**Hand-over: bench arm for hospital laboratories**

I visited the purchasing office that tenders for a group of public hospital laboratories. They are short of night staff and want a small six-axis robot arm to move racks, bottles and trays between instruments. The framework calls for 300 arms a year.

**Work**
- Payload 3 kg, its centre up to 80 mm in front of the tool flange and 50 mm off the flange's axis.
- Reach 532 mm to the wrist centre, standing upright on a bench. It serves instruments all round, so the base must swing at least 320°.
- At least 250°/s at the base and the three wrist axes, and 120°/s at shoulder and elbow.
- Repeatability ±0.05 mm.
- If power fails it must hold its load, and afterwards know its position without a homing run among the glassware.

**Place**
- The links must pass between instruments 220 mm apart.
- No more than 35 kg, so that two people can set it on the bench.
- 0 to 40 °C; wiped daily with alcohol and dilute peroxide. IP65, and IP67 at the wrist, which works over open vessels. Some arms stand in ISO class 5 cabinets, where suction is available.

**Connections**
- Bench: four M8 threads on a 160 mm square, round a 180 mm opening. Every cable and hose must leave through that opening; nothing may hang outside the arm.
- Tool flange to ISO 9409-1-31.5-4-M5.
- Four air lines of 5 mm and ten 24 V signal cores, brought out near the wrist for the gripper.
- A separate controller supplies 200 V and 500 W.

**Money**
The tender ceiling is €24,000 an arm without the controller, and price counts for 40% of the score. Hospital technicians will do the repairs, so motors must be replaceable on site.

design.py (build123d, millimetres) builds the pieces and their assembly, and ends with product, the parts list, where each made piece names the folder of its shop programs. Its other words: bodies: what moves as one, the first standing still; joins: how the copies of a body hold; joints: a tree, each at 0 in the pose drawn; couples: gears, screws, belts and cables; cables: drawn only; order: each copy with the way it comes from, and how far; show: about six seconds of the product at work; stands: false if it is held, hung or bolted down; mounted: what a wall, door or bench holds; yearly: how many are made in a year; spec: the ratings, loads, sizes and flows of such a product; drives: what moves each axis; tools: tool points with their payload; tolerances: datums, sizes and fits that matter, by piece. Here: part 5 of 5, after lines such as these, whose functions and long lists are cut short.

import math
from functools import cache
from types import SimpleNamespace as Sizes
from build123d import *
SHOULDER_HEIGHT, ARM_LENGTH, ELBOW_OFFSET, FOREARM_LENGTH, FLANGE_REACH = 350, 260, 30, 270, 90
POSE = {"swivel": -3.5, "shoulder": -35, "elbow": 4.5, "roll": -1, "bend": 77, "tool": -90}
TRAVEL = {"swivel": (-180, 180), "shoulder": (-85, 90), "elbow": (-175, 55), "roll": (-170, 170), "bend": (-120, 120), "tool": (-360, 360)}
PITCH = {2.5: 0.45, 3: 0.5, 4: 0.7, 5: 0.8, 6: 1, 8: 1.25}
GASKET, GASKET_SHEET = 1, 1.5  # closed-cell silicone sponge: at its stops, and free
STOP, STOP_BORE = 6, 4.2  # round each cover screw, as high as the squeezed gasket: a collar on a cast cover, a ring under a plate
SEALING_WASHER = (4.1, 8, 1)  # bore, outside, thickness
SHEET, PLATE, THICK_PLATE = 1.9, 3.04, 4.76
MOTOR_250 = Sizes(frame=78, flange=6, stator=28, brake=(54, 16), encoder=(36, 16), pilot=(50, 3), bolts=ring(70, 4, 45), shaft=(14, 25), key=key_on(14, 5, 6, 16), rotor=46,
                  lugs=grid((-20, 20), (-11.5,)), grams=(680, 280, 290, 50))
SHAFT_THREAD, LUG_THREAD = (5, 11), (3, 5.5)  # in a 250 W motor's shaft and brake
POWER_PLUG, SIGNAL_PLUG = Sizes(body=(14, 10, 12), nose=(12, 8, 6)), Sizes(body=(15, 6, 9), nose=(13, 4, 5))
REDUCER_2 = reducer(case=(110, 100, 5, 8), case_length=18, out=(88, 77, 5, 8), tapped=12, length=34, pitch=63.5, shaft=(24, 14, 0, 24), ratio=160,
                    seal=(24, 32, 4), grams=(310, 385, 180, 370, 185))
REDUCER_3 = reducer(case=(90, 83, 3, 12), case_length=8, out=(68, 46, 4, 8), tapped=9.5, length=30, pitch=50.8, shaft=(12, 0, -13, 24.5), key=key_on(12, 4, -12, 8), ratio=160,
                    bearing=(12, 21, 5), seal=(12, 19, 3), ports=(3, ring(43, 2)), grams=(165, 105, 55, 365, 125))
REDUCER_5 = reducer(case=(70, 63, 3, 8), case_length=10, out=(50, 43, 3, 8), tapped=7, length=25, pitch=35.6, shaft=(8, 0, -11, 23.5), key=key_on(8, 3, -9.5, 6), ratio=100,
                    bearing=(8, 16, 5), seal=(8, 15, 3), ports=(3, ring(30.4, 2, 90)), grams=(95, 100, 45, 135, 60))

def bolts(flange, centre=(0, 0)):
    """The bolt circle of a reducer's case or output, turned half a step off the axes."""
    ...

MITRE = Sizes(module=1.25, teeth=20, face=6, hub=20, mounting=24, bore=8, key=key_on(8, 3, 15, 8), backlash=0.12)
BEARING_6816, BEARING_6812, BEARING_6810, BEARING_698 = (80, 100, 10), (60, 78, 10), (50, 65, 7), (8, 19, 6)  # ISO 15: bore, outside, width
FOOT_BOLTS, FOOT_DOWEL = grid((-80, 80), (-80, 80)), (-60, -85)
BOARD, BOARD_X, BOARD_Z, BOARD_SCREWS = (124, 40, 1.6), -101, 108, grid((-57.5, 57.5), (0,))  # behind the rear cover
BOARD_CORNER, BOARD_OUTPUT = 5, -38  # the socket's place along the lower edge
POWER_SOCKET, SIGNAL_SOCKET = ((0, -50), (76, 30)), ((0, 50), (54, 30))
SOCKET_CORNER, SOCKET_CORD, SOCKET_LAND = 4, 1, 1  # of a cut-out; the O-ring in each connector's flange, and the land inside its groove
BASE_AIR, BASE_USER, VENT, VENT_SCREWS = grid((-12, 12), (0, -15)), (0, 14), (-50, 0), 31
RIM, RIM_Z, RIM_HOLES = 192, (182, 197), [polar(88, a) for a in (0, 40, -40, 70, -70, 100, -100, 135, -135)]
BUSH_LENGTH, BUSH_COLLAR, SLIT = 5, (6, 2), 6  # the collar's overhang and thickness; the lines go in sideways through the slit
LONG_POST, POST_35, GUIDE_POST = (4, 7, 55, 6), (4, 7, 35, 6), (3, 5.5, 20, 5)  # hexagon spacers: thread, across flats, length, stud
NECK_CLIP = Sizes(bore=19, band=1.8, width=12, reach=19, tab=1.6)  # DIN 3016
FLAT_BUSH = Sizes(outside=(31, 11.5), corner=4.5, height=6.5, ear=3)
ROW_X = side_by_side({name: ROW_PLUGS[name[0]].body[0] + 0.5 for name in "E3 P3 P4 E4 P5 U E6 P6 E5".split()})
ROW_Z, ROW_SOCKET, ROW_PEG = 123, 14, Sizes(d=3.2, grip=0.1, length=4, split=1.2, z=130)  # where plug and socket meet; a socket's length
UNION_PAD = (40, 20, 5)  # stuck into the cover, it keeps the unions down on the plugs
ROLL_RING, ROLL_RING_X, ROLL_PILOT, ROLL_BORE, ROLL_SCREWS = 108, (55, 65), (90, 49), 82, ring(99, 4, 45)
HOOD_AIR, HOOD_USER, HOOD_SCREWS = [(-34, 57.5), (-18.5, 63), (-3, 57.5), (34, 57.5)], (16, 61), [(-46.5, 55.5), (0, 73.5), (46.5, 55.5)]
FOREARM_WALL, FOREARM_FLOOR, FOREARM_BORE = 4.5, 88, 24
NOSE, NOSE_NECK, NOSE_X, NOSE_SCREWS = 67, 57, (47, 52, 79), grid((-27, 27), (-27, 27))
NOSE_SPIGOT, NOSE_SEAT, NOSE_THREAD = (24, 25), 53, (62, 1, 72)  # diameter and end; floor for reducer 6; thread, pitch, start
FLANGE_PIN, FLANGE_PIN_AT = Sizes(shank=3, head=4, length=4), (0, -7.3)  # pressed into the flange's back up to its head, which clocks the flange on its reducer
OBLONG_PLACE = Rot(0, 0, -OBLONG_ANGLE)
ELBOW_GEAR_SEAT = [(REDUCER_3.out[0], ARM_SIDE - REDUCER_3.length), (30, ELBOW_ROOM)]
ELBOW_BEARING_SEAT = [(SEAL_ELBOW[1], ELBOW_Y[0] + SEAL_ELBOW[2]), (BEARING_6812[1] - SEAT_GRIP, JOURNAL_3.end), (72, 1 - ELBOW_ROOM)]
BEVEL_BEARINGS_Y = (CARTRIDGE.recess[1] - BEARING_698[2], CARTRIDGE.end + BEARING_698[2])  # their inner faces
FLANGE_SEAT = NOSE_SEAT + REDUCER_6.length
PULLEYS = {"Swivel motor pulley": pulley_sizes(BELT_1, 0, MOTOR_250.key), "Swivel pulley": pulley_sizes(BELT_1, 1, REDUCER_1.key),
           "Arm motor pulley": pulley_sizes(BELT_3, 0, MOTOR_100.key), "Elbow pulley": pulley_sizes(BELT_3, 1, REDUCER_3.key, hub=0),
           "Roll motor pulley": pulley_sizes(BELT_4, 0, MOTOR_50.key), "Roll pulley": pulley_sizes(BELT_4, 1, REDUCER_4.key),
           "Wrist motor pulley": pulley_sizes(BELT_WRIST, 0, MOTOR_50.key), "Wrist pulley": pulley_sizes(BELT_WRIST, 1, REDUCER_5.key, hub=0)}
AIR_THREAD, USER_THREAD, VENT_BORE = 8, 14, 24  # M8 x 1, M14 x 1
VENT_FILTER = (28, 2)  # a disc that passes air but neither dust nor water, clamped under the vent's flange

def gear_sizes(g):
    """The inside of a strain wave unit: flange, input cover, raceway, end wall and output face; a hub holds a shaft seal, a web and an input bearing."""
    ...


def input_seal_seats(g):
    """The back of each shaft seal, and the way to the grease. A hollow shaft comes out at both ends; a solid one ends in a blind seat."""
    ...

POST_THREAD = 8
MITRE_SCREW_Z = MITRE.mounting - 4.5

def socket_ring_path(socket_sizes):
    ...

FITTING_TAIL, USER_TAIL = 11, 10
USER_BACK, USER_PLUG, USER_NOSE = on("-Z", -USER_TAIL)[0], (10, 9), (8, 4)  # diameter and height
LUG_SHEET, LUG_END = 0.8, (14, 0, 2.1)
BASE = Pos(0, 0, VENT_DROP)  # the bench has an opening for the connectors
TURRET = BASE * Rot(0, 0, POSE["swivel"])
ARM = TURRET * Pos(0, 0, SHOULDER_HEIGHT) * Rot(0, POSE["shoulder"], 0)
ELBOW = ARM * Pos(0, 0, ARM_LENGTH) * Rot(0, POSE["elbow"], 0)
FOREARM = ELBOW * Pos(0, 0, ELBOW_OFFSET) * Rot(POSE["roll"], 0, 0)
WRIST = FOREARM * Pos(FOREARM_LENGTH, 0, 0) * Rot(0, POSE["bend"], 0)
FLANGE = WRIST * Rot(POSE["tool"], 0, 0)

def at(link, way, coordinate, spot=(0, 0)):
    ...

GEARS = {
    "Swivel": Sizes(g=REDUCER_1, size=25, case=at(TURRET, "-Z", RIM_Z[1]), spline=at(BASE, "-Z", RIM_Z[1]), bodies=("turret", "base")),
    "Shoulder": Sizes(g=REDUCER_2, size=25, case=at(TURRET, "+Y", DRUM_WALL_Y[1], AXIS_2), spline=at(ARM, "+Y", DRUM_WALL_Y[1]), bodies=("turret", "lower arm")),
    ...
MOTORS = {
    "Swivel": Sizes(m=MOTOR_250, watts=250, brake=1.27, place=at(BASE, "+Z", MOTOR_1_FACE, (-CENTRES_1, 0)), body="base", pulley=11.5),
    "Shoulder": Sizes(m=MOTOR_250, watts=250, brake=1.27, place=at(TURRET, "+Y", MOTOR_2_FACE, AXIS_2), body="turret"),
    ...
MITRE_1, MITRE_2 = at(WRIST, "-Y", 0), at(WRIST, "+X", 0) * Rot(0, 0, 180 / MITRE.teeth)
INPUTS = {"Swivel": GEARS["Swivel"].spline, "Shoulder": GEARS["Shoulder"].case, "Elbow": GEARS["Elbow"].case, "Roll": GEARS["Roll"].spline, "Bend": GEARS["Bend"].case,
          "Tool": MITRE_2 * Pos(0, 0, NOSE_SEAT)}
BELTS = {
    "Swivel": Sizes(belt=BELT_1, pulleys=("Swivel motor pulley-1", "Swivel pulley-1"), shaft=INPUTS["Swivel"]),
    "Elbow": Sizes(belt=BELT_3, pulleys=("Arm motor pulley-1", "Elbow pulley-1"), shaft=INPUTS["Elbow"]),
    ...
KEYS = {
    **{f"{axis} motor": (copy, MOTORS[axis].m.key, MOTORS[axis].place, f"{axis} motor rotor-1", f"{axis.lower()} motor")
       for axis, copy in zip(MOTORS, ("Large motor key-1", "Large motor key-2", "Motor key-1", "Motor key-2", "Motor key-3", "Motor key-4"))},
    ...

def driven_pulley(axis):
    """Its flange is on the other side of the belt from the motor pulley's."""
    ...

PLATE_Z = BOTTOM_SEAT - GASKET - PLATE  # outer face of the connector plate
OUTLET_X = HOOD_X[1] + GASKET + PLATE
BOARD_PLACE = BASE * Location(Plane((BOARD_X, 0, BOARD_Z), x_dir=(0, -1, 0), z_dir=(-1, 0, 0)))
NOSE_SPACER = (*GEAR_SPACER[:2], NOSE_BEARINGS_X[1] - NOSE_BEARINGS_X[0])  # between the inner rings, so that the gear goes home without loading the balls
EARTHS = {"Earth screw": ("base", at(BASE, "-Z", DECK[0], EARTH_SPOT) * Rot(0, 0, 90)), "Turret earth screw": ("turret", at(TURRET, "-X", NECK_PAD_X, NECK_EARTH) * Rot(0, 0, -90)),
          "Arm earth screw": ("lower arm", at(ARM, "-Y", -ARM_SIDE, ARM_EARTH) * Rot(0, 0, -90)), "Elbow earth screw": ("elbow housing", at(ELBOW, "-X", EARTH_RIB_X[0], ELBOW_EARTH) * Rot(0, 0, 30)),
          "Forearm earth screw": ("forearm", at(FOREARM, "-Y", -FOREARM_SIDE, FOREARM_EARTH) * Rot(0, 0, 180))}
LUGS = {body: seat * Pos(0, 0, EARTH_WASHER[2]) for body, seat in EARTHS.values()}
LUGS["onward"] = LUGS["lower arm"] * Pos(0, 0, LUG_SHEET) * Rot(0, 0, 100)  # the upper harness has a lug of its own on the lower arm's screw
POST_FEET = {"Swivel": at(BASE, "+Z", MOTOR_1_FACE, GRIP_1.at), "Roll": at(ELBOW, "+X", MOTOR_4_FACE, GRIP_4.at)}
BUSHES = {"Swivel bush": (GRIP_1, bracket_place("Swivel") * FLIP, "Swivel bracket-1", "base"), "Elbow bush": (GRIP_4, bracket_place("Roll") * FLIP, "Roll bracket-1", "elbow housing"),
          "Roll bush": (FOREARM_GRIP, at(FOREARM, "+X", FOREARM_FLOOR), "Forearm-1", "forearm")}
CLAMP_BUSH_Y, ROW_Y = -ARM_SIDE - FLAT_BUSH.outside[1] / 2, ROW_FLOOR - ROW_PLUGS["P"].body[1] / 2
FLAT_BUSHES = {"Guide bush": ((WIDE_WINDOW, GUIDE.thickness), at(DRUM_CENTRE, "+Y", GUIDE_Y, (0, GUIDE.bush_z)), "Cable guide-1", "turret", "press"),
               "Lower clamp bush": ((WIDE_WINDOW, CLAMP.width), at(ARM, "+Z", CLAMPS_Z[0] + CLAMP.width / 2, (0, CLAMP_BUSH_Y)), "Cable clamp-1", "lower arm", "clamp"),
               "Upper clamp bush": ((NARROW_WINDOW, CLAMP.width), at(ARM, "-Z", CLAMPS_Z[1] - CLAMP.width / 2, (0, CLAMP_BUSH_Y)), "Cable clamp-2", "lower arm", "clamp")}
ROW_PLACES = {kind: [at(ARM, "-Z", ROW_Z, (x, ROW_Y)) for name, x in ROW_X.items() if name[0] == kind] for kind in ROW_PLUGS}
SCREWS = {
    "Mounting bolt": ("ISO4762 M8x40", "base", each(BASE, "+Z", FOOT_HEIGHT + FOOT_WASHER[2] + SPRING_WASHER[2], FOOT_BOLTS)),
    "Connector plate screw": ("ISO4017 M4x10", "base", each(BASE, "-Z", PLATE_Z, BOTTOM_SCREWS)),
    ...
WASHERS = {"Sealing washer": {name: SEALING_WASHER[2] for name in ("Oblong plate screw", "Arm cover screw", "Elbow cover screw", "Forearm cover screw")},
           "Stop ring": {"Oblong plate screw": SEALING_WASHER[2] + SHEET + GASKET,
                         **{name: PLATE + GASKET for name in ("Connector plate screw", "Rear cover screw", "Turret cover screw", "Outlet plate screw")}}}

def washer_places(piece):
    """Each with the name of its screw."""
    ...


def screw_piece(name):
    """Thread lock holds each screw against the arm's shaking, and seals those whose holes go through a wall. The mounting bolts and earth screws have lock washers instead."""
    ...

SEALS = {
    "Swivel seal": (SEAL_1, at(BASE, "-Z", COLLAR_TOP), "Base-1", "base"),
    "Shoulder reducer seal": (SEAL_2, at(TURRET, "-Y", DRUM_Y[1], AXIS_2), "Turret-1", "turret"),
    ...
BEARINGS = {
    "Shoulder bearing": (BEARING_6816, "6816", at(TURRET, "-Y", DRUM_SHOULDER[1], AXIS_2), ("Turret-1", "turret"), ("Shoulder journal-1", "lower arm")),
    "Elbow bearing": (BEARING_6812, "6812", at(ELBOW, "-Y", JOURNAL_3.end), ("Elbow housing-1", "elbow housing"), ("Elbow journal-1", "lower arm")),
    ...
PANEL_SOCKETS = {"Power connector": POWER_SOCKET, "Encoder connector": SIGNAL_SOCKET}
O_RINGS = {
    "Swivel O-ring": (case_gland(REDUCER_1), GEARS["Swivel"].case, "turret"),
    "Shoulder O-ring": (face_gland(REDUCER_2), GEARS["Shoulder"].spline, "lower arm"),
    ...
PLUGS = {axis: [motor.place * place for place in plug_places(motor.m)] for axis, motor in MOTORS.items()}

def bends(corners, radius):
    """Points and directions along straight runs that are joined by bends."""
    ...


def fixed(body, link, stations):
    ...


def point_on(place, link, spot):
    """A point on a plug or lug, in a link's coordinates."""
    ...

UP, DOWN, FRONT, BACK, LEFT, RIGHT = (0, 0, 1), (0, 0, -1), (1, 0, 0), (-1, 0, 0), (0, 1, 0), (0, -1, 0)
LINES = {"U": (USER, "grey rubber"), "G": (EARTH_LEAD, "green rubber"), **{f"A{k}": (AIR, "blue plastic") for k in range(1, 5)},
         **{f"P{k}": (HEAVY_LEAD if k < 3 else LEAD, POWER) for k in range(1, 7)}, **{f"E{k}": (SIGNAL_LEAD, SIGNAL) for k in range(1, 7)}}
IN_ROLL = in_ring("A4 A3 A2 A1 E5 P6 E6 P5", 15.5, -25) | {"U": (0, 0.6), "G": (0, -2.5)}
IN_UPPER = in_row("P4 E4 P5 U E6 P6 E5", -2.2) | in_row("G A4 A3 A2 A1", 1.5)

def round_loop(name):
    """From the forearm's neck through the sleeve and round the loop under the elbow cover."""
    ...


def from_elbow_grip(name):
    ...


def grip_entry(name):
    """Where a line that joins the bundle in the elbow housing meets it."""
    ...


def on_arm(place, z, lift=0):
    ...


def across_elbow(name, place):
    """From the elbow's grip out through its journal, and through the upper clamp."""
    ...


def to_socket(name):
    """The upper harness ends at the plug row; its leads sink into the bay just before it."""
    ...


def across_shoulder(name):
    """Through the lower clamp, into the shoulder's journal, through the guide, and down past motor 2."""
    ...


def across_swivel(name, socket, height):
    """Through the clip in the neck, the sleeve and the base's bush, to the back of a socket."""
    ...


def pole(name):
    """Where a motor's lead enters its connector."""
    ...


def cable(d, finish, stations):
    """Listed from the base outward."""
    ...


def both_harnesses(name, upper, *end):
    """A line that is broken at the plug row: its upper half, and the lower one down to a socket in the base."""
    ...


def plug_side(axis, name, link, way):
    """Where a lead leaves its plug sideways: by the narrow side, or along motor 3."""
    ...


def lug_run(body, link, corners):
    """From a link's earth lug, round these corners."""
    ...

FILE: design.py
def off_lug(name):
    """The end of a lug on the lower arm."""
    return fixed("lower arm", LUGS[name], [(LUG_END, FRONT)])


def reverse(stations):
    return [(body, spot, -direction) for body, spot, direction in stations[::-1]]


SOCKET_BACK, CABLES = PLATE_Z + 18, []
for k, (outlet, inlet) in enumerate(zip(HOOD_AIR, (BASE_AIR[n] for n in (2, 3, 1, 0))), 1):
    name = f"A{k}"
    rise = bends([(OUTLET_X - FITTING_TAIL, *outlet), (140, 0.92 * outlet[0], outlet[1]), (112, *IN_ROLL[name]), (FOREARM_FLOOR + 1, *IN_ROLL[name])], 17)
    CABLES += both_harnesses(name, fixed("forearm", FOREARM, rise[:-1]) + round_loop(name) + to_socket(name), inlet, PLATE_Z + FITTING_TAIL)
rise = bends([(OUTLET_X - USER_TAIL - USER_PLUG[1], *HOOD_USER), (146, *HOOD_USER), (118, *IN_ROLL["U"]), (FOREARM_FLOOR + 1, *IN_ROLL["U"])], 15)
CABLES += both_harnesses("U", fixed("forearm", FOREARM, rise[:-1]) + round_loop("U") + to_socket("U"), BASE_USER, PLATE_Z + USER_TAIL + USER_PLUG[1])
for encoder, kind in enumerate("PE"):
    bend = 3 * LINES[f"{kind}3"][0]
    # Motors 5 and 6: straight back from their plugs.
    for axis, name in (("Bend", f"{kind}5"), ("Tool", f"{kind}6")):
        end = point_on(PLUGS[axis][encoder], FOREARM, (0, 0, (POWER_PLUG, SIGNAL_PLUG)[encoder].body[2]))
        CABLES += both_harnesses(name, fixed("forearm", FOREARM, [(end, BACK)]) + round_loop(name) + to_socket(name), pole(name), SOCKET_BACK)
    # Motor 4: up, across under the loop, and into the elbow's grip.
    name = f"{kind}4"
    end, grip = plug_side("Roll", name, ELBOW, UP), grip_entry(name)
    corners = [end, (end.X, end.Y, 3), (end.X, grip.Y, grip.Z), grip] if encoder else [end, (end.X, end.Y, 6), (-52, end.Y, 6), (-52, grip.Y, grip.Z), grip]
    CABLES += both_harnesses(name, fixed("elbow housing", ELBOW, bends(corners, bend)[:-1]) + to_socket(name), pole(name), SOCKET_BACK)
    # Motor 3: along it, round a service loop in the web that lets the motor come right out before it is unplugged, and out over the bridge.
    name, loop_y = f"{kind}3", (-46, -52)[encoder]
    end, x, top = plug_side("Elbow", name, ARM, RIGHT), ROW_X[name], ROW_Z + ROW_SOCKET + bend
    corners = [end, (end.X, loop_y, end.Z), (-4, loop_y, 79), (28, loop_y, 88), (28, loop_y, 128), (2, loop_y, top), (x, loop_y, top), (x, ROW_Y, top), (x, ROW_Y, top - bend)]
    CABLES += both_harnesses(name, fixed("lower arm", ARM, bends(corners, bend)), pole(name), SOCKET_BACK)
    # Motor 2: down to the clip.
    name = f"{kind}2"
    CABLES.append(cable(*LINES[name], fixed("turret", TURRET, [(plug_side("Shoulder", name, TURRET, DOWN), DOWN)]) + across_swivel(name, pole(name), SOCKET_BACK)))
    # Motor 1: out to its connector's side of the base, and down.
    name = f"{kind}1"
    end, (x, y) = plug_side("Swivel", name, BASE, (RIGHT, LEFT)[encoder]), pole(name)
    corners = [end, (end.X, 38, end.Z), (x, y, 50), (x, y, SOCKET_BACK)] if encoder else [end, (x, y, end.Z), (x, y, SOCKET_BACK)]
    CABLES.append(cable(*LINES[name], fixed("base", BASE, bends(corners, 3 * LINES[name][0]))))
# Protective earth, from lug to lug. Where the lead is broken at a lug, both ends leave the bundle beside a grip.
EARTH_POLES = [(x, POWER_SOCKET[0][1]) for x in (25, 31)]
grip, onward = grip_entry("G"), grip_entry("G onward")
elbow_lug = lug_run("elbow housing", ELBOW, [(-15, -8, 44), (-15, grip.Y, grip.Z), (-26, grip.Y, grip.Z)])
elbow_onward, turret_lug = lug_run("elbow housing", ELBOW, [(-48, onward.Y, onward.Z), onward]), lug_run("turret", TURRET, [(20, -30, 300)])
CABLES += [cable(*LINES["G"], stations) for stations in (
    lug_run("forearm", FOREARM, [(128, -50, 16), (112, -14, 0)])[:-1] + round_loop("G") + from_elbow_grip("G")[:1] + reverse(elbow_lug[:-1]),
    elbow_onward[:-1] + across_elbow("G onward", IN_UPPER["G"]) + reverse(off_lug("onward")),
    off_lug("lower arm") + on_arm((-27, 1), ROW_Z + ROW_SOCKET) + on_arm((-23, 1), ROW_Z - 10) + across_shoulder("G") + reverse(turret_lug[:-1]),
    turret_lug[:-1] + across_swivel("G", EARTH_POLES[0], SOCKET_BACK),
    lug_run("base", BASE, [(*EARTH_POLES[1], 60), (*EARTH_POLES[1], SOCKET_BACK)]))]
# Back-up battery.
CABLES.append(cable(2, "red rubber", fixed("base", BASE, bends([(BOARD_X - 4, -BOARD_OUTPUT, BOARD_Z - BOARD[1] / 2), (BOARD_X - 4, -BOARD_OUTPUT, 70), (-60, 50, 70), (-23, 57, 62), (-23, 57, SOCKET_BACK)], 12))))


# ---------------------------------------------------------------- the product
WHITE, STAINLESS = "#f1f1ef gloss paint", "stainless steel"
MADE = [  # material, finish, pieces
    ("aluminium A356", WHITE, ["Base", "Turret", "Lower arm", "Arm cover", "Elbow housing", "Elbow cover", "Forearm", "Forearm cover"]),
    ("aluminium 6061-T6", "aluminium", ["Wrist body", *PULLEYS]),
    ("aluminium 7075-T6", "aluminium", ["Cartridge", "Roll sleeve"]),
    ("stainless steel 316", STAINLESS, ["Roll ring", "Nose", "End ring", "Tool flange"]),
    ("stainless steel 304", STAINLESS, ["Shoulder journal", "Elbow journal", "Connector plate", "Rear cover", "Oblong plate", "Turret cover", "Outlet plate"]),
    ("alloy steel 42CrMo4", "blackened steel", ["Bevel shaft"]),
    ("mild steel S235", "zinc steel", ["Swivel motor plate", "Elbow motor plate", "Roll motor plate", "Wrist motor plate", "Swivel bracket", "Roll bracket"]),
    ("acetal (POM)", "white plastic", ["Swivel sleeve", "Cable clamp", "Cable guide"]),
    ("foam", "grey rubber", ["Connector gasket", "Rear gasket", "Oblong gasket", "Turret gasket", "Arm gasket", "Elbow gasket", "Forearm gasket", "Outlet gasket"]),
    ("FR4", "green plastic", ["Battery board"]),
]
pieces = {name: {"folder": name.lower().replace(" ", "_"), "material": material, "finish": finish} for material, finish, names in MADE for name in names}


def thread(d, pitch, start, end, male=False):
    return {"male": male, "d": d, "pitch": pitch, "from": list(start), "to": list(end)}


def bought(name, what, material, finish, grams=None, **more):
    pieces[name] = {"bought": what, "material": material, "finish": finish, **({"grams": grams} if grams else {}), **more}


def numbered(name, count, first=1):
    return [f"{name}-{k}" for k in range(first, first + count)]


def ones(*names):
    return [f"{name}-1" for name in names]


pieces["Nose"]["threads"] = [thread(*NOSE_THREAD[:2], (NOSE_X[2], 0, 0), (NOSE_THREAD[2] - 0.5, 0, 0))]
pieces["End ring"]["threads"] = [thread(*NOSE_THREAD[:2], (NOSE_THREAD[2], 0, 0), (NOSE_X[2] - 2, 0, 0), True)]  # tightened to its shoulder, with thread lock
pieces["Mounting washer"] = {"bought": "ISO7089 M8", "finish": STAINLESS}
bought("Lock washer", "DIN127 M8 split lock washer", "spring steel", "blackened steel")
bought("Earth washer", "DIN6798 A4.3 serrated lock washer", "spring steel", "zinc steel")
bought("Bevel shim", "inner ring spacer 8 x 11 x 1", "steel", "steel")
bought("Pulley spacer", "inner ring spacer 8 x 11 x 1.5", "steel", "steel")
bought("Nose spacer", f"inner ring spacer 8 x 11 x {NOSE_SPACER[2]}", "steel", "steel")
bought("Sealing washer", "bonded sealing washer M4, {} x {} x {}, with an FKM lip".format(*SEALING_WASHER), "stainless steel 316", STAINLESS)
bought("Stop ring", f"spacer ring {STOP_BORE} x {STOP} x {GASKET}", "stainless steel 304", STAINLESS)
bought("Flange cap", "FKM end cap 18 x 1.5 with a stainless face", "rubber FKM", STAINLESS)
for name, (d, flats, length, stud) in (("Swivel post", LONG_POST), ("Harness post", POST_35), ("Guide post", GUIDE_POST)):
    bought(name, f"hexagon spacer M{d} x {length}, male and female", "steel", "zinc steel",
           threads=[thread(d, PITCH[d], (0, 0, 0), (0, 0, stud), True), thread(d, PITCH[d], (0, 0, -length), (0, 0, POST_THREAD - length))])
for name, (grip, *_) in BUSHES.items():
    bought(name, f"split rubber grommet with collar, {grip.bore} x {grip.hole} x {BUSH_LENGTH}", "rubber", "black rubber")
for name, ((window, length), *_) in FLAT_BUSHES.items():
    bought(name, f"split oval rubber grommet with collar, window {window} x {FLAT_BUSH.height}, {length} long", "rubber", "black rubber")
bought("Neck clip", f"rubber-lined P-clip DIN 3016, {NECK_CLIP.bore} x {NECK_CLIP.width}", "steel", "zinc steel", 9)
bought("Bend snap ring", "snap ring SW 50 for shafts", "spring steel", "blackened steel", flexible=True)
bought("Flange dowel", f"diamond locating pin with a shoulder, head {FLANGE_PIN.head} x {FLANGE_PIN.length}, shank {FLANGE_PIN.shank} x {FLANGE_PIN.length}", "tool steel O1", "steel")
# Each connector is a sealed type and closes on its plate with an O-ring. The air and vent fittings have rings of their own, which aren't drawn
bought("Power connector", "sealed rectangular power connector, IP67, 40 poles, 250 V 10 A, keyed, with an insert that unscrews", "aluminium", "grey paint", 130)
bought("Encoder connector", "sealed rectangular signal connector, IP67, 40 poles, keyed, with an insert that unscrews", "aluminium", "grey paint", 90)
bought("Vent fitting", "flanged hose nipple, 32 mm", "aluminium", "aluminium", 45)
bought("Vent filter", "porous PTFE vent filter disc {} x {}, IP67".format(*VENT_FILTER), "PTFE", "white plastic", 1)
bought("Air fitting", "panel fitting M8 x 1, push-in to barb, for 5 x 3 tube", "stainless steel 316", STAINLESS, 6, threads=[thread(AIR_THREAD, 1, (0, 0, 0), (0, 0, -PLATE - 0.4), True)])
bought("User connector", "sealed round feed-through socket, IP67 mated and unmated, 12 poles, M14 x 1, keyed", "stainless steel 316", STAINLESS, 12, threads=[thread(USER_THREAD, 1, (0, 0, 0), (0, 0, -PLATE - 0.4), True)])
bought("User plug", "keyed round plug, 12 poles, 60 V 2 A", "PA6", "grey plastic", 2)
bought("Grease cap", "flanged FKM plug for a 12 mm hole", "rubber FKM", "black rubber")
bought("Earth lug", "ring terminal M4 for one or two cores of 1.5 mm2", "copper", "tin")
bought("Motor plug", "keyed motor power plug, 6 poles, 400 V 10 A", "PA6", "black plastic", 5)
bought("Encoder plug", "keyed flat encoder plug, 6 poles, 30 V 1 A", "PA6", "grey plastic", 2)
# The four pairs of a kind are coded by ribs, and each plug is held by a latch; these aren't drawn
ROW_NAMES = {"P": ("Power link", "6 poles, 250 V 4 A", "black plastic"), "E": ("Encoder link", "6 poles and screen, 30 V 1 A", "grey plastic"), "U": ("User link", "10 poles, 60 V 2 A", "white plastic")}
for name, rating, finish in ROW_NAMES.values():
    bought(f"{name} socket", f"keyed and coded in-line socket with a split mounting peg, {rating}", "PA6", finish, 2)
    bought(f"{name} plug", f"keyed and coded in-line plug with a latch, {rating}", "PA6", finish, 2)
bought("Air union", "push-in straight union for 5 mm tube", "PBT-GF30", "white plastic", 3)
bought("Union pad", "self-adhesive silicone sponge pad {} x {} x {}".format(*UNION_PAD), "foam", "grey rubber")
bought("Battery holder", "AA cell holder clip with solder pins", "PA6", "black plastic", 5)
bought("Battery fuse", "surface-mount fuse, case 2410, 125 mA very quick-acting, 125 V, breaks 50 A", "ceramic", "white plastic")
bought("Encoder battery", "primary lithium thionyl chloride cell ER14505, 3.6 V", "steel", "purple plastic", 18)
bought("Mitre gear", "hardened mitre gear, module 1.25, 20 teeth, bore 8 with keyway", "case-hardening steel 16MnCr5", "blackened steel",
       threads=[thread(3, PITCH[3], (MITRE.hub / 2, 0, MITRE_SCREW_Z), (MITRE.key.way, 0, MITRE_SCREW_Z))])

bodies = {
    "base": ones("Base", "Connector plate", "Connector gasket", "Power connector", "Encoder connector", "Vent fitting", "Vent filter", "User connector", "User plug", "Rear gasket", "Rear cover",
                 "Oblong gasket", "Oblong plate", "Battery board", "Battery holder", "Battery fuse", "Encoder battery", "Swivel motor plate", "Swivel bracket")
    + numbered("Swivel post", 2) + numbered("Air fitting", 4) + numbered("Mounting washer", 4) + numbered("Lock washer", 4),
    "turret": ones("Turret", "Turret gasket", "Turret cover", "Swivel sleeve", "Harness post", "Neck clip", "Cable guide") + numbered("Guide post", 2),
    "lower arm": ones("Lower arm", "Shoulder journal", "Elbow journal", "Elbow motor plate") + numbered("Cable clamp", 2) + numbered("Grease cap", 2) + numbered("Arm cover", 2)
    + numbered("Arm gasket", 2) + numbered("Air union", 4) + ["Union pad-1", f"Earth lug-{len(LUGS)}"],
    "elbow housing": ones("Elbow housing", "Elbow cover", "Elbow gasket", "Roll ring", "Roll motor plate", "Roll bracket") + numbered("Harness post", 2, 2),
    "forearm": ones("Forearm", "Roll sleeve", "Outlet gasket", "Outlet plate") + numbered("Forearm cover", 2) + numbered("Forearm gasket", 2) + numbered("Wrist motor plate", 2)
    + numbered("Air fitting", 4, 5) + ["User connector-2", "User plug-2"],
    "wrist": ones("Wrist body", "Cartridge", "Bend snap ring", "Nose", "End ring"),
    "flange": ones("Tool flange", "Flange cap", "Flange dowel"),
    **{f"{axis.lower()} {shaft}": [] for axis in MOTORS for shaft in ("motor", "input") if (axis, shaft) != ("Shoulder", "input")},
    "bevel shaft": ones("Bevel shaft", "Mitre gear", "Bevel shim", "Pulley spacer"),
}
bodies["tool input"] += ["Mitre gear-2", "Bevel shim-2", "Nose spacer-1"]
joins = [["Union pad-1", "Arm cover-2", "glue"], ["Flange cap-1", "Tool flange-1", "press"], ["Flange dowel-1", "Tool flange-1", "press"],
         *[[cap, "Shoulder circular spline-1", "press"] for cap in numbered("Grease cap", 2)],
         ["User plug-1", "User connector-1", "press"], ["User plug-2", "User connector-2", "press"],
         ["Roll sleeve-1", "Forearm-1", "glue"],  # retaining compound on the bare flange, which is seated on the floor of its recess, so that the harness can't tilt the sleeve
         ["Battery holder-1", "Battery board-1", "solder"],  # by two pins through the board, which aren't drawn
         ["Battery fuse-1", "Battery board-1", "solder"],
         ["Encoder battery-1", "Battery holder-1", "clamp"]]  # between the holder's two spring contacts, which aren't drawn
for name, (_, _, holder, body) in BUSHES.items():
    bodies[body].append(f"{name}-1")
    joins.append([f"{name}-1", holder, "press"])
for name, (_, _, holder, body, how) in FLAT_BUSHES.items():
    bodies[body].append(f"{name}-1")
    joins.append([f"{name}-1", holder, how])
ROW_COPIES = {half: [copy for kind, (name, *_) in ROW_NAMES.items() for copy in numbered(f"{name} {half}", len(ROW_PLACES[kind]))] for half in ("socket", "plug")}
for socket, plug in zip(*ROW_COPIES.values()):
    bodies["lower arm"] += [socket, plug]
    joins += [[socket, "Lower arm-1", "press"], [plug, socket, "press"]]
for k, (body, _) in enumerate(EARTHS.values(), 1):
    bodies[body] += [f"Earth washer-{k}", f"Earth lug-{k}"]
for copy, key, _, _, body in KEYS.values():
    bought(copy[:-2], f"parallel key DIN 6885 A {key.width} x {key.width} x {key.length}", "steel C45", "steel")
    bodies[body].append(copy)


def point(place, z=0):
    return [round(c, 3) for c in (place * Pos(0, 0, z)).position]


def way(place, vector=(0, 0, 1)):
    return [round(c, 6) for c in (place * Pos(*vector)).position - place.position]


def hinge(name, carrier, moves, place, axis=(0, 0, 1), **more):
    return {"name": name, "type": "hinge", "on": carrier, "moves": moves, "at": point(place), "axis": way(place, axis), **more}


LINKS = ["base", "turret", "lower arm", "elbow housing", "forearm", "wrist", "flange"]
AXES = [(TURRET * Pos(0, 0, RIM_Z[0]), (0, 0, 1)), (ARM, (0, 1, 0)), (ELBOW, (0, 1, 0)), (FOREARM * Pos(ROLL_RING_X[1], 0, 0), (1, 0, 0)), (WRIST, (0, 1, 0)), (WRIST * Pos(FLANGE_SEAT, 0, 0), (1, 0, 0))]
# Torque at the joint in N m, rated and peak: within the motor's through belt and reducer at 75%, less the drag of the seals, and within the reducer's own. Then degrees a second.
RATINGS = {"Swivel": (38, 114, 310), "Shoulder": (87, 176, 150), "Elbow": (38, 92, 190), "Roll": (11, 33, 300), "Bend": (7.8, 28, 300), "Tool": (3.5, 8.3, 420)}
joints, couples, drives = [], [], []

def motor_copies(axis):
    return ones(f"{axis} motor stator", f"{axis} motor rotor", f"{axis} brake", f"{axis} encoder")


def input_bearing_copies(axis):
    return numbered(f"{axis} input bearing outer ring", 2) + numbered(f"{axis} input bearing inner ring", 2) if GEARS[axis].g.bearing else []


def input_seal_copies(axis):
    return numbered(f"{axis} input seal", len(input_seal_seats(GEARS[axis].g)))


def reducer_copies(axis):
    rings = ones(f"{axis} flexspline", f"{axis} output bearing outer ring", f"{axis} output bearing inner ring", f"{axis} circular spline", f"{axis} wave generator")
    return rings + input_bearing_copies(axis) + input_seal_copies(axis)


for k, (axis, motor) in enumerate(MOTORS.items()):
    name, gear, g = axis.lower(), GEARS[axis], GEARS[axis].g
    rotor, shaft = f"{name} motor", f"{name} input" if axis in BELTS else f"{name} motor"
    servo = f"AC servo motor {motor.watts} W, 200 V, 3000 rpm (6000 at most), with 24 V brake {motor.brake} N m and absolute encoder ({name} axis)"
    kind = "high-torque " * (g is REDUCER_2) + f"hollow-shaft ({g.shaft[1]} bore) " * bool(g.bearing and g.shaft[1])
    inputs = ", input bearings" * bool(g.bearing) + " and FKM input shaft seals" * bool(g.seal)
    unit = f"{kind}strain wave reducer size {gear.size}, {g.ratio}:1, with crossed roller bearing{inputs} ({name} axis)"
    for copy, body, grams, finish in zip(motor_copies(axis), (motor.body, rotor, motor.body, motor.body), motor.m.grams, ("black paint", "steel", "dark grey paint", "#8a1c1c plastic")):
        bought(copy[:-2], servo, "steel", finish, grams)
        bodies[body].append(copy)
    for copy, body, grams in zip(reducer_copies(axis), (gear.bodies[0], gear.bodies[0], gear.bodies[1], gear.bodies[1], shaft), g.grams):
        bought(copy[:-2], unit, "alloy steel 42CrMo4", "steel", grams)
        bodies[body].append(copy)
    for copy, body in zip(input_bearing_copies(axis), (*gear.bodies, shaft, shaft)):
        bought(copy[:-2], unit, "bearing steel 100Cr6", "steel")
        bodies[body].append(copy)
    for copy, body in zip(input_seal_copies(axis), gear.bodies):
        bought(copy[:-2], unit, "rubber FKM", "black rubber")
        bodies[body].append(copy)
    if motor.m is MOTOR_250:
        (d, depth), (lug, deep), back = SHAFT_THREAD, LUG_THREAD, -motor.m.stator - motor.m.brake[1]
        pieces[f"{axis} motor rotor"]["threads"] = [thread(d, PITCH[d], (0, 0, motor.m.shaft[1]), (0, 0, motor.m.shaft[1] - depth))]
        pieces[f"{axis} brake"]["threads"] = [thread(lug, PITCH[lug], (*spot, back), (*spot, back + deep)) for spot in motor.m.lugs]
    if g in (REDUCER_3, REDUCER_5):  # their grease plugs lie under the covers
        d, spots = g.ports
        pieces[f"{axis} flexspline"]["threads"] = [thread(d, PITCH[d], (*spot, 0), (*spot, gear_sizes(g).cover)) for spot in spots]
    face = gear_sizes(g).face
    pieces[f"{axis} circular spline"]["threads"] = [thread(g.out[2], PITCH[g.out[2]], (*spot, face), (*spot, face - g.tapped)) for spot in bolts(g.out)]
    bodies[motor.body] += [f"Motor plug-{k + 1}", f"Encoder plug-{k + 1}"]
    # Each plug is pushed home and held by a latch of its own, which isn't drawn
    joins += [[f"Motor plug-{k + 1}", f"{axis} motor stator-1", "press"], [f"Encoder plug-{k + 1}", f"{axis} encoder-1", "press"]]

    joints.append(hinge(name, LINKS[k], LINKS[k + 1], *AXES[k], range=[limit - POSE[name] for limit in TRAVEL[name]]))
    joints.append(hinge(rotor, motor.body, rotor, motor.place))
    if axis in BELTS:
        joints.append(hinge(shaft, LINKS[k], shaft, INPUTS[axis]))
    # With the circular spline as the output the input turns with it; with the flexspline as the output, against it.
    sense = round(Vector(way(*AXES[k])).dot(Vector(way(INPUTS[axis]))))
    output, ratio = ("circular spline", sense * (g.ratio + 1)) if gear.bodies[0] == LINKS[k] else ("flexspline", -sense * g.ratio)
    couples.append({"follows": shaft, "drive": name, "ratio": ratio, "between": ones(f"{axis} wave generator", f"{axis} {output}"), "unit": True})
    drives.append({"joint": name, "by": motor_copies(axis)[:2], **dict(zip(("rated", "peak", "speed"), RATINGS[axis])), "brake": True})

joints.append(hinge("bevel shaft", "wrist", "bevel shaft", MITRE_1 * Pos(0, 0, -BEVEL_BEARINGS_Y[0])))
couples.append({"follows": "bevel shaft", "drive": "tool input", "ratio": -1, "between": ["Mitre gear-1", "Mitre gear-2"]})
drives[-1]["with"] = "bend"  # the tool's belt passes axis 5, so its motor also turns a degree for each degree of bend, which the couples leave out
for axis, b in BELTS.items():
    rotor, shaft = f"{axis.lower()} motor", "bevel shaft" if axis == "Tool" else f"{axis.lower()} input"
    bought(f"{axis} belt", f"timing belt {b.belt.length}-{b.belt.pitch}M, {b.belt.width} mm wide, {b.belt.pitch} mm pitch", "rubber", "black rubber")
    bodies[MOTORS[axis].body].append(f"{axis} belt-1")
    bodies[rotor].append(b.pulleys[0])
    bodies[shaft].append(b.pulleys[1])
    couples.append({"follows": rotor, "drive": shaft, "between": list(b.pulleys), "belt": f"{axis} belt-1"})
for name, (sizes, place, holder, body) in SEALS.items():
    bought(name, "FKM lip seal {} x {} x {}".format(*sizes), "rubber FKM", "black rubber")
    bodies[body].append(f"{name}-1")
    joins.append([f"{name}-1", holder, "press"])
for name, (g, place, body) in O_RINGS.items():
    bought(name, f"FKM O-ring {g.root:g} x {g.cord:g}", "rubber FKM", "black rubber")
    bodies[body].append(f"{name}-1")
for name, sizes in PANEL_SOCKETS.items():
    bought(f"{name} O-ring", f"FKM O-ring {math.floor(socket_ring_path(sizes).length / math.pi - SOCKET_CORD)} x {SOCKET_CORD}", "rubber FKM", "black rubber")
    bodies["base"].append(f"{name} O-ring-1")
for name, (sizes, number, place, *seats) in BEARINGS.items():
    for side, (_, body) in zip(("outer", "inner"), seats):
        if sizes == BEARING_698:
            pieces[f"{name} {side} ring"] = {"bought": f"BEARING {number}"}
        else:
            bought(f"{name} {side} ring", "ball bearing {} C3, {} x {} x {}".format(number, *sizes), "bearing steel 100Cr6", "steel")
        bodies[body].append(f"{name} {side} ring-1")
    joins.append([f"{name} outer ring-1", seats[0][0], "press"])  # the inner rings slide on
for name, (standard, body, places) in SCREWS.items():
    outside = standard.startswith("ISO4017") or name in ("Connector screw", "Roll ring screw", "Nose screw", "Roll grease plug", "Cheek plug", "Drain plug")
    pieces[screw_piece(name)] = {"bought": standard, "finish": STAINLESS if outside else "blackened steel"}
    bodies[body] += numbered(screw_piece(name), len(places))
for piece in WASHERS:
    for k, (name, _) in enumerate(washer_places(piece), 1):
        bodies[SCREWS[name][1]].append(f"{piece}-{k}")
pieces["Mounting bolt"]["hosted"] = True  # their threads are in the user's bench


# ---------------------------------------------------------------- order of assembly
def put(copies, place=None, vector=(0, 0, 1), travel=60):
    """A step; the copies come from along a vector of the given place."""
    step = {"put": copies if isinstance(copies, list) else [copies if copies[0] == "@" or copies[-1].isdigit() else f"{copies}-1"]}
    return step | ({"from": way(place, vector), "travel": travel} if place is not None else {})


def steer(copy, place, *moves):
    return put(copy) | {"path": [way(place, move) for move in moves]}


def drive_in(name, travel=None):
    """One step for each direction that the screws of this name come from."""
    standard, body, places = SCREWS[name]
    steps = {}
    for copy, place in zip(numbered(screw_piece(name), len(places)), places):
        steps.setdefault(tuple(round(c, 3) for c in way(place)), put([], place, travel=travel or float(standard.split("x")[1]) + 12))["put"].append(copy)
    return list(steps.values())


def group(name, *steps):
    return {"group": name, "steps": [s for step in steps for s in (step if isinstance(step, list) else [step])]}


def press_seal(name, side=-1):
    return put(name, SEALS[name][1], (0, 0, side), 30)


def press_bearing(name, travel=30):
    return put(ones(f"{name} outer ring", f"{name} inner ring"), BEARINGS[name][2], travel=travel)


def sealed(name, place, vector, travel, copies=None):
    """It gets its O-ring on the bench, and then goes in."""
    ring_step = put(f"{name} O-ring", place, [-c for c in vector], 45)
    return [group(f"sealed {name.lower()}", put(copies or name), ring_step), put(f"@sealed {name.lower()}", place, vector, travel)]


def fit_key(hub):
    return put(KEYS[hub][0], KEYS[hub][2], FRONT, 8)


def motor_unit(axis, plate_copy, *more):
    place = MOTORS[axis].place
    return group(f"{axis.lower()} motor", put(motor_copies(axis)), fit_key(f"{axis} motor"), put(plate_copy, place, travel=40), drive_in(f"{axis} motor screw", MOTORS[axis].m.stator + 70),
                 put(BELTS[axis].pulleys[0], place, travel=30), drive_in(f"{axis} motor set screw"), *more)


def grip_harness(axis, bush_name):
    """The lines go in through the bracket's slit; the split bush is closed round them and pushed home."""
    return [put(f"{axis} bracket", POST_FEET[axis], DOWN, 90), *drive_in(f"{axis} bracket screw", 90), put(bush_name, POST_FEET[axis], DOWN, 90)]


def fit_pulley(axis):
    return [fit_key(f"{axis} pulley"), put(BELTS[axis].pulleys[1], driven_pulley(axis), (0, 0, 1 if axis in ("Swivel", "Roll") else -1), 30), *drive_in(f"{axis} pulley set screw", 25)]


def fit_earth(name, travel):
    k, seat = list(EARTHS).index(name) + 1, EARTHS[name][1]
    lugs = [k, len(LUGS)] if name == "Arm earth screw" else [k]
    return [put(f"Earth washer-{k}", seat, travel=travel), *(put(f"Earth lug-{n}", seat, travel=travel) for n in lugs), *drive_in(name, travel)]


def lay_belt(axis):
    # An endless belt: it is laid round the driven pulley and slid over the motor pulley's open end while the plate is loose
    return put(f"{axis} belt") | {"in_place": "wound"}


def plug_in(axis, *moves):
    """Each plug is brought in front of its socket by these moves, which are the motor's, and pushed home."""
    k = list(MOTORS).index(axis) + 1
    return [put(f"{kind} plug-{k}") | {"path": [way(place, (0, 0, 7)), *(way(MOTORS[axis].place, move) for move in moves)]} for kind, place in zip(("Motor", "Encoder"), PLUGS[axis])]


def washers_of(piece, screw_name, link, vector):
    """A step for those of these screws' washers or rings that come from one side, if they have any."""
    copies = [f"{piece}-{k}" for k, (name, place) in enumerate(washer_places(piece), 1) if name == screw_name and Vector(way(place)).dot(Vector(way(link, vector))) > 0]
    return [put(copies, link, vector, 40)] * bool(copies)


def close(seal_copy, cover, screw_name, link, vector):
    return [put(seal_copy, link, vector, 40), *washers_of("Stop ring", screw_name, link, vector), put(cover, link, vector, 40), *washers_of("Sealing washer", screw_name, link, vector)]


order = group(
    "robot",
    put("Base"), press_seal("Swivel seal"),
    group("turret", put("Turret"), put("Swivel sleeve", TURRET, DOWN, 100), sealed("Swivel", TURRET, DOWN, 100, reducer_copies("Swivel")), drive_in("Swivel case screw"), fit_pulley("Swivel")),
    put("@turret", BASE, UP, 80), drive_in("Swivel spline screw", 160),
    motor_unit("Swivel", "Swivel motor plate", put(numbered("Swivel post", 2), BASE, DOWN, 30), plug_in("Swivel")),
    steer("@swivel motor", BASE, (0, 0, -17), (14, 0, 0), (0, 0, -10), (30, 0, 0), (0, 0, -130)),
    lay_belt("Swivel"), drive_in("Swivel plate screw", 130),
    put(reducer_copies("Shoulder"), TURRET, LEFT), drive_in("Shoulder case screw", 50), press_seal("Shoulder reducer seal"), put("Shoulder O-ring", TURRET, LEFT, 15),
    press_bearing("Shoulder bearing", 60), put("Shoulder journal seal", TURRET, RIGHT, 40),
    steer("Lower arm", ARM, (0, 3, 0), (0, 0, 160)), drive_in("Shoulder spline screw", 45),
    # Motors 1 to 3 go in with their two leads plugged. The lower harness is drawn up from the base now, plug by plug, and its ends for the arm wait in the turret's neck.
    # To change motor 2, they are unplugged at the row, freed from clamp and guide and pushed back there; then the journal and the motor come out.
    group("shoulder motor", put(motor_copies("Shoulder")), fit_key("Shoulder motor"), put(numbered("Guide post", 2), TURRET, RIGHT, 25), plug_in("Shoulder")),
    put("@shoulder motor", TURRET, RIGHT, 130), drive_in("Shoulder motor screw", 110),
    drive_in("Wave generator screw", 60), put(numbered("Grease cap", 2), ARM, LEFT, 40), sealed("Shoulder journal", ARM, RIGHT, 50),
    group("elbow", put("Elbow housing"), press_bearing("Elbow bearing"), press_seal("Elbow journal seal"), sealed("Roll ring", ELBOW, FRONT, 20), drive_in("Roll ring screw"), press_seal("Roll seal")),
    put("@elbow", ARM, UP, 140), press_seal("Elbow reducer seal", 1), sealed("Elbow", ARM, LEFT, 50, reducer_copies("Elbow")), drive_in("Elbow case screw"), drive_in("Elbow spline screw", 150),
    sealed("Elbow journal", ARM, RIGHT, 45), drive_in("Journal screw"), drive_in("Elbow grease plug"), drive_in("Cheek plug"),
    fit_pulley("Elbow"), motor_unit("Elbow", "Elbow motor plate", plug_in("Elbow")), put("@elbow motor", ARM, LEFT, 120), lay_belt("Elbow"), drive_in("Elbow plate screw"),
    # The upper harness is laid into the empty forearm, and the split bush is closed round it and pushed home through a motor bay. Its tail goes through sleeve 4 plug by plug, the tubes last.
    group("forearm", put("Forearm"), steer("Roll bush-1", FOREARM, (36, 0, 0), (0, 90, 0)), drive_in("Roll grease plug"),
          put("Roll sleeve", FOREARM, BACK, 80), sealed("Roll", FOREARM, BACK, 80, reducer_copies("Roll")), drive_in("Roll case screw"), fit_pulley("Roll")),
    put("@forearm", ELBOW, FRONT, 70), drive_in("Roll spline screw", 115),
    motor_unit("Roll", "Roll motor plate", put(numbered("Harness post", 2, 2), ELBOW, BACK, 30)), put("@roll motor", ELBOW, BACK, 120), lay_belt("Roll"), drive_in("Roll plate screw", 110),
    group("wrist body", put("Wrist body"), drive_in("Grease plug")), put("@wrist body", FOREARM, FRONT, 100),
    press_seal("Bend reducer seal", 1), sealed("Bend", FOREARM, LEFT, 45, reducer_copies("Bend")), drive_in("Bend case screw"), drive_in("Bend grease plug"), drive_in("Bend spline screw", 95),
    group("cartridge", put("Cartridge"), put("Cartridge O-ring", WRIST, LEFT, 15), press_bearing("Gear end bearing"), press_seal("Bevel shaft seal"), put("Bevel shaft", WRIST, RIGHT, 55),
          press_bearing("Pulley end bearing"), put("Bevel shim-1", WRIST, LEFT, 25), fit_key("Driving mitre"), put("Mitre gear-1", WRIST, LEFT, 25), drive_in("Driving mitre set screw")),
    put("@cartridge", WRIST, RIGHT, 60), drive_in("Cartridge screw", 40), press_seal("Bend journal seal", 1), press_bearing("Bend bearing"), put("Bend snap ring", WRIST, RIGHT, 20),
    group("nose", put("Nose"), put("Nose O-ring", WRIST, BACK, 25), press_bearing("Cam end bearing", 40), put(reducer_copies("Tool"), WRIST, FRONT, 80),
          drive_in("Tool case screw", 40), put("Nose spacer", WRIST, BACK, 45), press_bearing("Nose bearing"), put("Bevel shim-2", WRIST, BACK, 25),
          fit_key("Driven mitre"), put("Mitre gear-2", WRIST, BACK, 25), drive_in("Driven mitre set screw"),
          group("flange", put("Tool flange"), put("Flange dowel", WRIST, BACK, 15)), put("@flange", WRIST, FRONT, 20),
          drive_in("Tool spline screw", 25), put("Flange cap", WRIST, FRONT, 15), sealed("End ring", WRIST, FRONT, 25), press_seal("Tool seal")),
    put("@nose", WRIST, FRONT, 60), drive_in("Nose screw", 55),
    fit_pulley("Bend"), motor_unit("Bend", "Wrist motor plate-1"), put("@bend motor", FOREARM, LEFT, 110), lay_belt("Bend"), drive_in("Bend plate screw"),
    put("Pulley spacer", FOREARM, RIGHT, 20), fit_pulley("Tool"), motor_unit("Tool", "Wrist motor plate-2"), put("@tool motor", FOREARM, RIGHT, 110), lay_belt("Tool"), drive_in("Tool plate screw"),
    # The upper harness's tail is led round the elbow's loop and out through its journal. Then both are gripped and joined. Belts 1 and 4 ring them. To change belt 4, the upper harness
    # is unplugged at the row; for belt 1, the lines are unplugged from the connector plate and the two inserts are unscrewed. Each of these ends passes through its belt.
    plug_in("Roll", (0, 0, -70)), plug_in("Bend", (-14, 0, 0), (0, 0, -80)), plug_in("Tool", (-14, 0, 0), (0, 0, -80)),
    fit_earth("Earth screw", 160), fit_earth("Turret earth screw", 130), fit_earth("Arm earth screw", 25), fit_earth("Elbow earth screw", 40), fit_earth("Forearm earth screw", 25),
    grip_harness("Swivel", "Swivel bush"), put("Harness post-1", TURRET, BACK, 130), put("Neck clip", TURRET, BACK, 100), drive_in("Neck clip screw", 100),
    group("guide", put("Cable guide"), put("Guide bush", TURRET, LEFT, 20)), put("@guide", TURRET, RIGHT, 50), drive_in("Guide screw", 45),
    put(ROW_COPIES["socket"], ARM, RIGHT, 25), put(ROW_COPIES["plug"]) | {"path": [way(ARM, (0, 0, -7)), way(ARM, (0, -25, 0))]}, put(numbered("Air union", 4), ARM, RIGHT, 20),
    put(ones("Lower clamp bush", "Upper clamp bush"), ARM, RIGHT, 20), put(numbered("Cable clamp", 2), ARM, RIGHT, 20), drive_in("Clamp screw"),
    grip_harness("Roll", "Elbow bush"),
    group("outlet", put("Outlet plate"), put(numbered("Air fitting", 4, 5), FOREARM, FRONT, 20), sealed("Outlet socket", FOREARM, FRONT, 20, "User connector-2"), put("User plug-2", FOREARM, BACK, 15)),
    close("Outlet gasket", "@outlet", "Outlet plate screw", FOREARM, FRONT), drive_in("Outlet plate screw"),
    group("connectors", put("Connector plate"), group("vent", put("Vent fitting"), put("Vent filter", BASE, UP, 15)), put("@vent", BASE, DOWN, 30),
          put(numbered("Air fitting", 4), BASE, DOWN, 30), sealed("Base socket", BASE, DOWN, 30, "User connector"),
          *(sealed(name, BASE, DOWN, 30) for name in PANEL_SOCKETS), drive_in("Connector screw"), put("User plug", BASE, UP, 15)),
    close("Connector gasket", "@connectors", "Connector plate screw", BASE, DOWN), drive_in("Connector plate screw"),
    group("board", put("Battery board"), put("Battery fuse", BOARD_PLACE, UP, 15), put("Battery holder", BOARD_PLACE, UP, 15)), put("@board", BASE, BACK, 40), drive_in("Board screw", 35), put("Encoder battery", BASE, BACK, 30),
    close("Rear gasket", "Rear cover", "Rear cover screw", BASE, BACK), drive_in("Rear cover screw"),
    drive_in("Drain plug"), close("Oblong gasket", "Oblong plate", "Oblong plate screw", OBLONG_PLACE, FRONT), drive_in("Oblong plate screw"),
    close("Turret gasket", "Turret cover", "Turret cover screw", TURRET, BACK), drive_in("Turret cover screw"), drive_in("Neck plug"),
    group("right cover", put("Arm cover-2"), put("Union pad", ARM, LEFT, 25)),
    close("Arm gasket-1", "Arm cover-1", "Arm cover screw", ARM, LEFT), close("Arm gasket-2", "@right cover", "Arm cover screw", ARM, RIGHT), drive_in("Arm cover screw", 30),
    close("Elbow gasket", "Elbow cover", "Elbow cover screw", ELBOW, BACK), drive_in("Elbow cover screw", 45),
    close("Forearm gasket-1", "Forearm cover-1", "Forearm cover screw", FOREARM, LEFT), close("Forearm gasket-2", "Forearm cover-2", "Forearm cover screw", FOREARM, RIGHT), drive_in("Forearm cover screw"),
    [steer(f"{name}-{k}", BASE, (0, 0, 45), (0, y, 0)) for name in ("Mounting washer", "Lock washer", "Mounting bolt") for k, (x, y) in enumerate(FOOT_BOLTS, 1)],
)["steps"]


def pose(seconds, **angles):
    return {"move": {name: angle - POSE[name] for name, angle in angles.items()}, "seconds": seconds}


product = {
    "name": "Sealed six-axis industrial robot arm, 3 kg payload",
    "yearly": 300,
    "pieces": pieces,
    "bodies": bodies,
    "joins": joins,
    "joints": joints,
    "couples": couples,
    "drives": drives,
    "tools": [{"on": "Tool flange-1", "at": point(at(FLANGE, "+X", FLANGE_REACH)), "payload_kg": 3}],
    # Rails, all from the separate controller (200 to 230 V, 0.5 kVA), which holds the mains breaker, the six amplifiers with their overload trips, the brake outputs, the two-channel stop that cuts both,
    # and a lockable four-pole switch in the feeds of both, ahead of which the encoders' supply branches off:
    #   motor power, 200 V three-phase: 1.9 A (6.5 peak) on 0.75 mm2 for motors 1 and 2; 0.9 A (2.8) for motor 3 and 0.6 A (2.1) for motors 4 to 6, on 0.34 mm2; power connector, orange leads, 4 A links, 10 A plugs;
    #   brakes, 24 V, 0.3 A each, released when live: a pair in each orange lead, with the motor's earth;
    #   encoders, 5 V, 0.1 A each, with a serial pair and the back-up pair, 0.14 mm2 in a screen: encoder connector, black leads, flat plugs;
    #   back-up, 3.6 V, 0.3 mA: cell on the battery board, through a 125 mA fuse at its plus, a diode and 100 ohm, red lead to the encoder connector;
    #   protective earth, 1.5 mm2: power connector, green leads to the base's earth screw and from link to link up to the forearm's, 0.03 ohm in all;
    #   user wiring, 10 cores, 24 V, 2 A in all: round socket to round socket, grey lead. Four blue air lines, 0.5 MPa.
    "cables": CABLES,
    "order": order,
    "show": [pose(1.2, swivel=-70, shoulder=45, elbow=10, roll=0, bend=35, tool=0), pose(0.8, shoulder=5, elbow=0, bend=85),
             pose(1.5, swivel=115, shoulder=30, elbow=-15, bend=20, tool=180), pose(1.2, roll=110, bend=-60, tool=300), pose(1.5, **POSE)],
    "stands": False,
    "mounted": ["Base-1", *numbered("Mounting bolt", 4)],
    # The two seats of axis 3 are in line within 0.01, so the bearing orbits 0.017 at most, half of its play.
    "tolerances": {"Elbow housing": {"general": "ISO 2768-mK", "datums": [[0, ELBOW_GEAR_SEAT[0][1], ELBOW_GEAR_SEAT[1][0] / 2 + 3], [ELBOW_GEAR_SEAT[0][0] / 2, ELBOW_GEAR_SEAT[0][1] + 3, 0]],
                                     "features": [{"at": [ELBOW_BEARING_SEAT[1][0] / 2, ELBOW_BEARING_SEAT[1][1] - 3, 0], "position": 0.02}]}},
    "spec": {"grams": 30000, "volts": 200, "watts": 500, "ip": 65, "celsius": [0, 40], "mates": [["Tool flange-1", "PCD 31.5"], ["Base-1", "holes 160"]]},
}
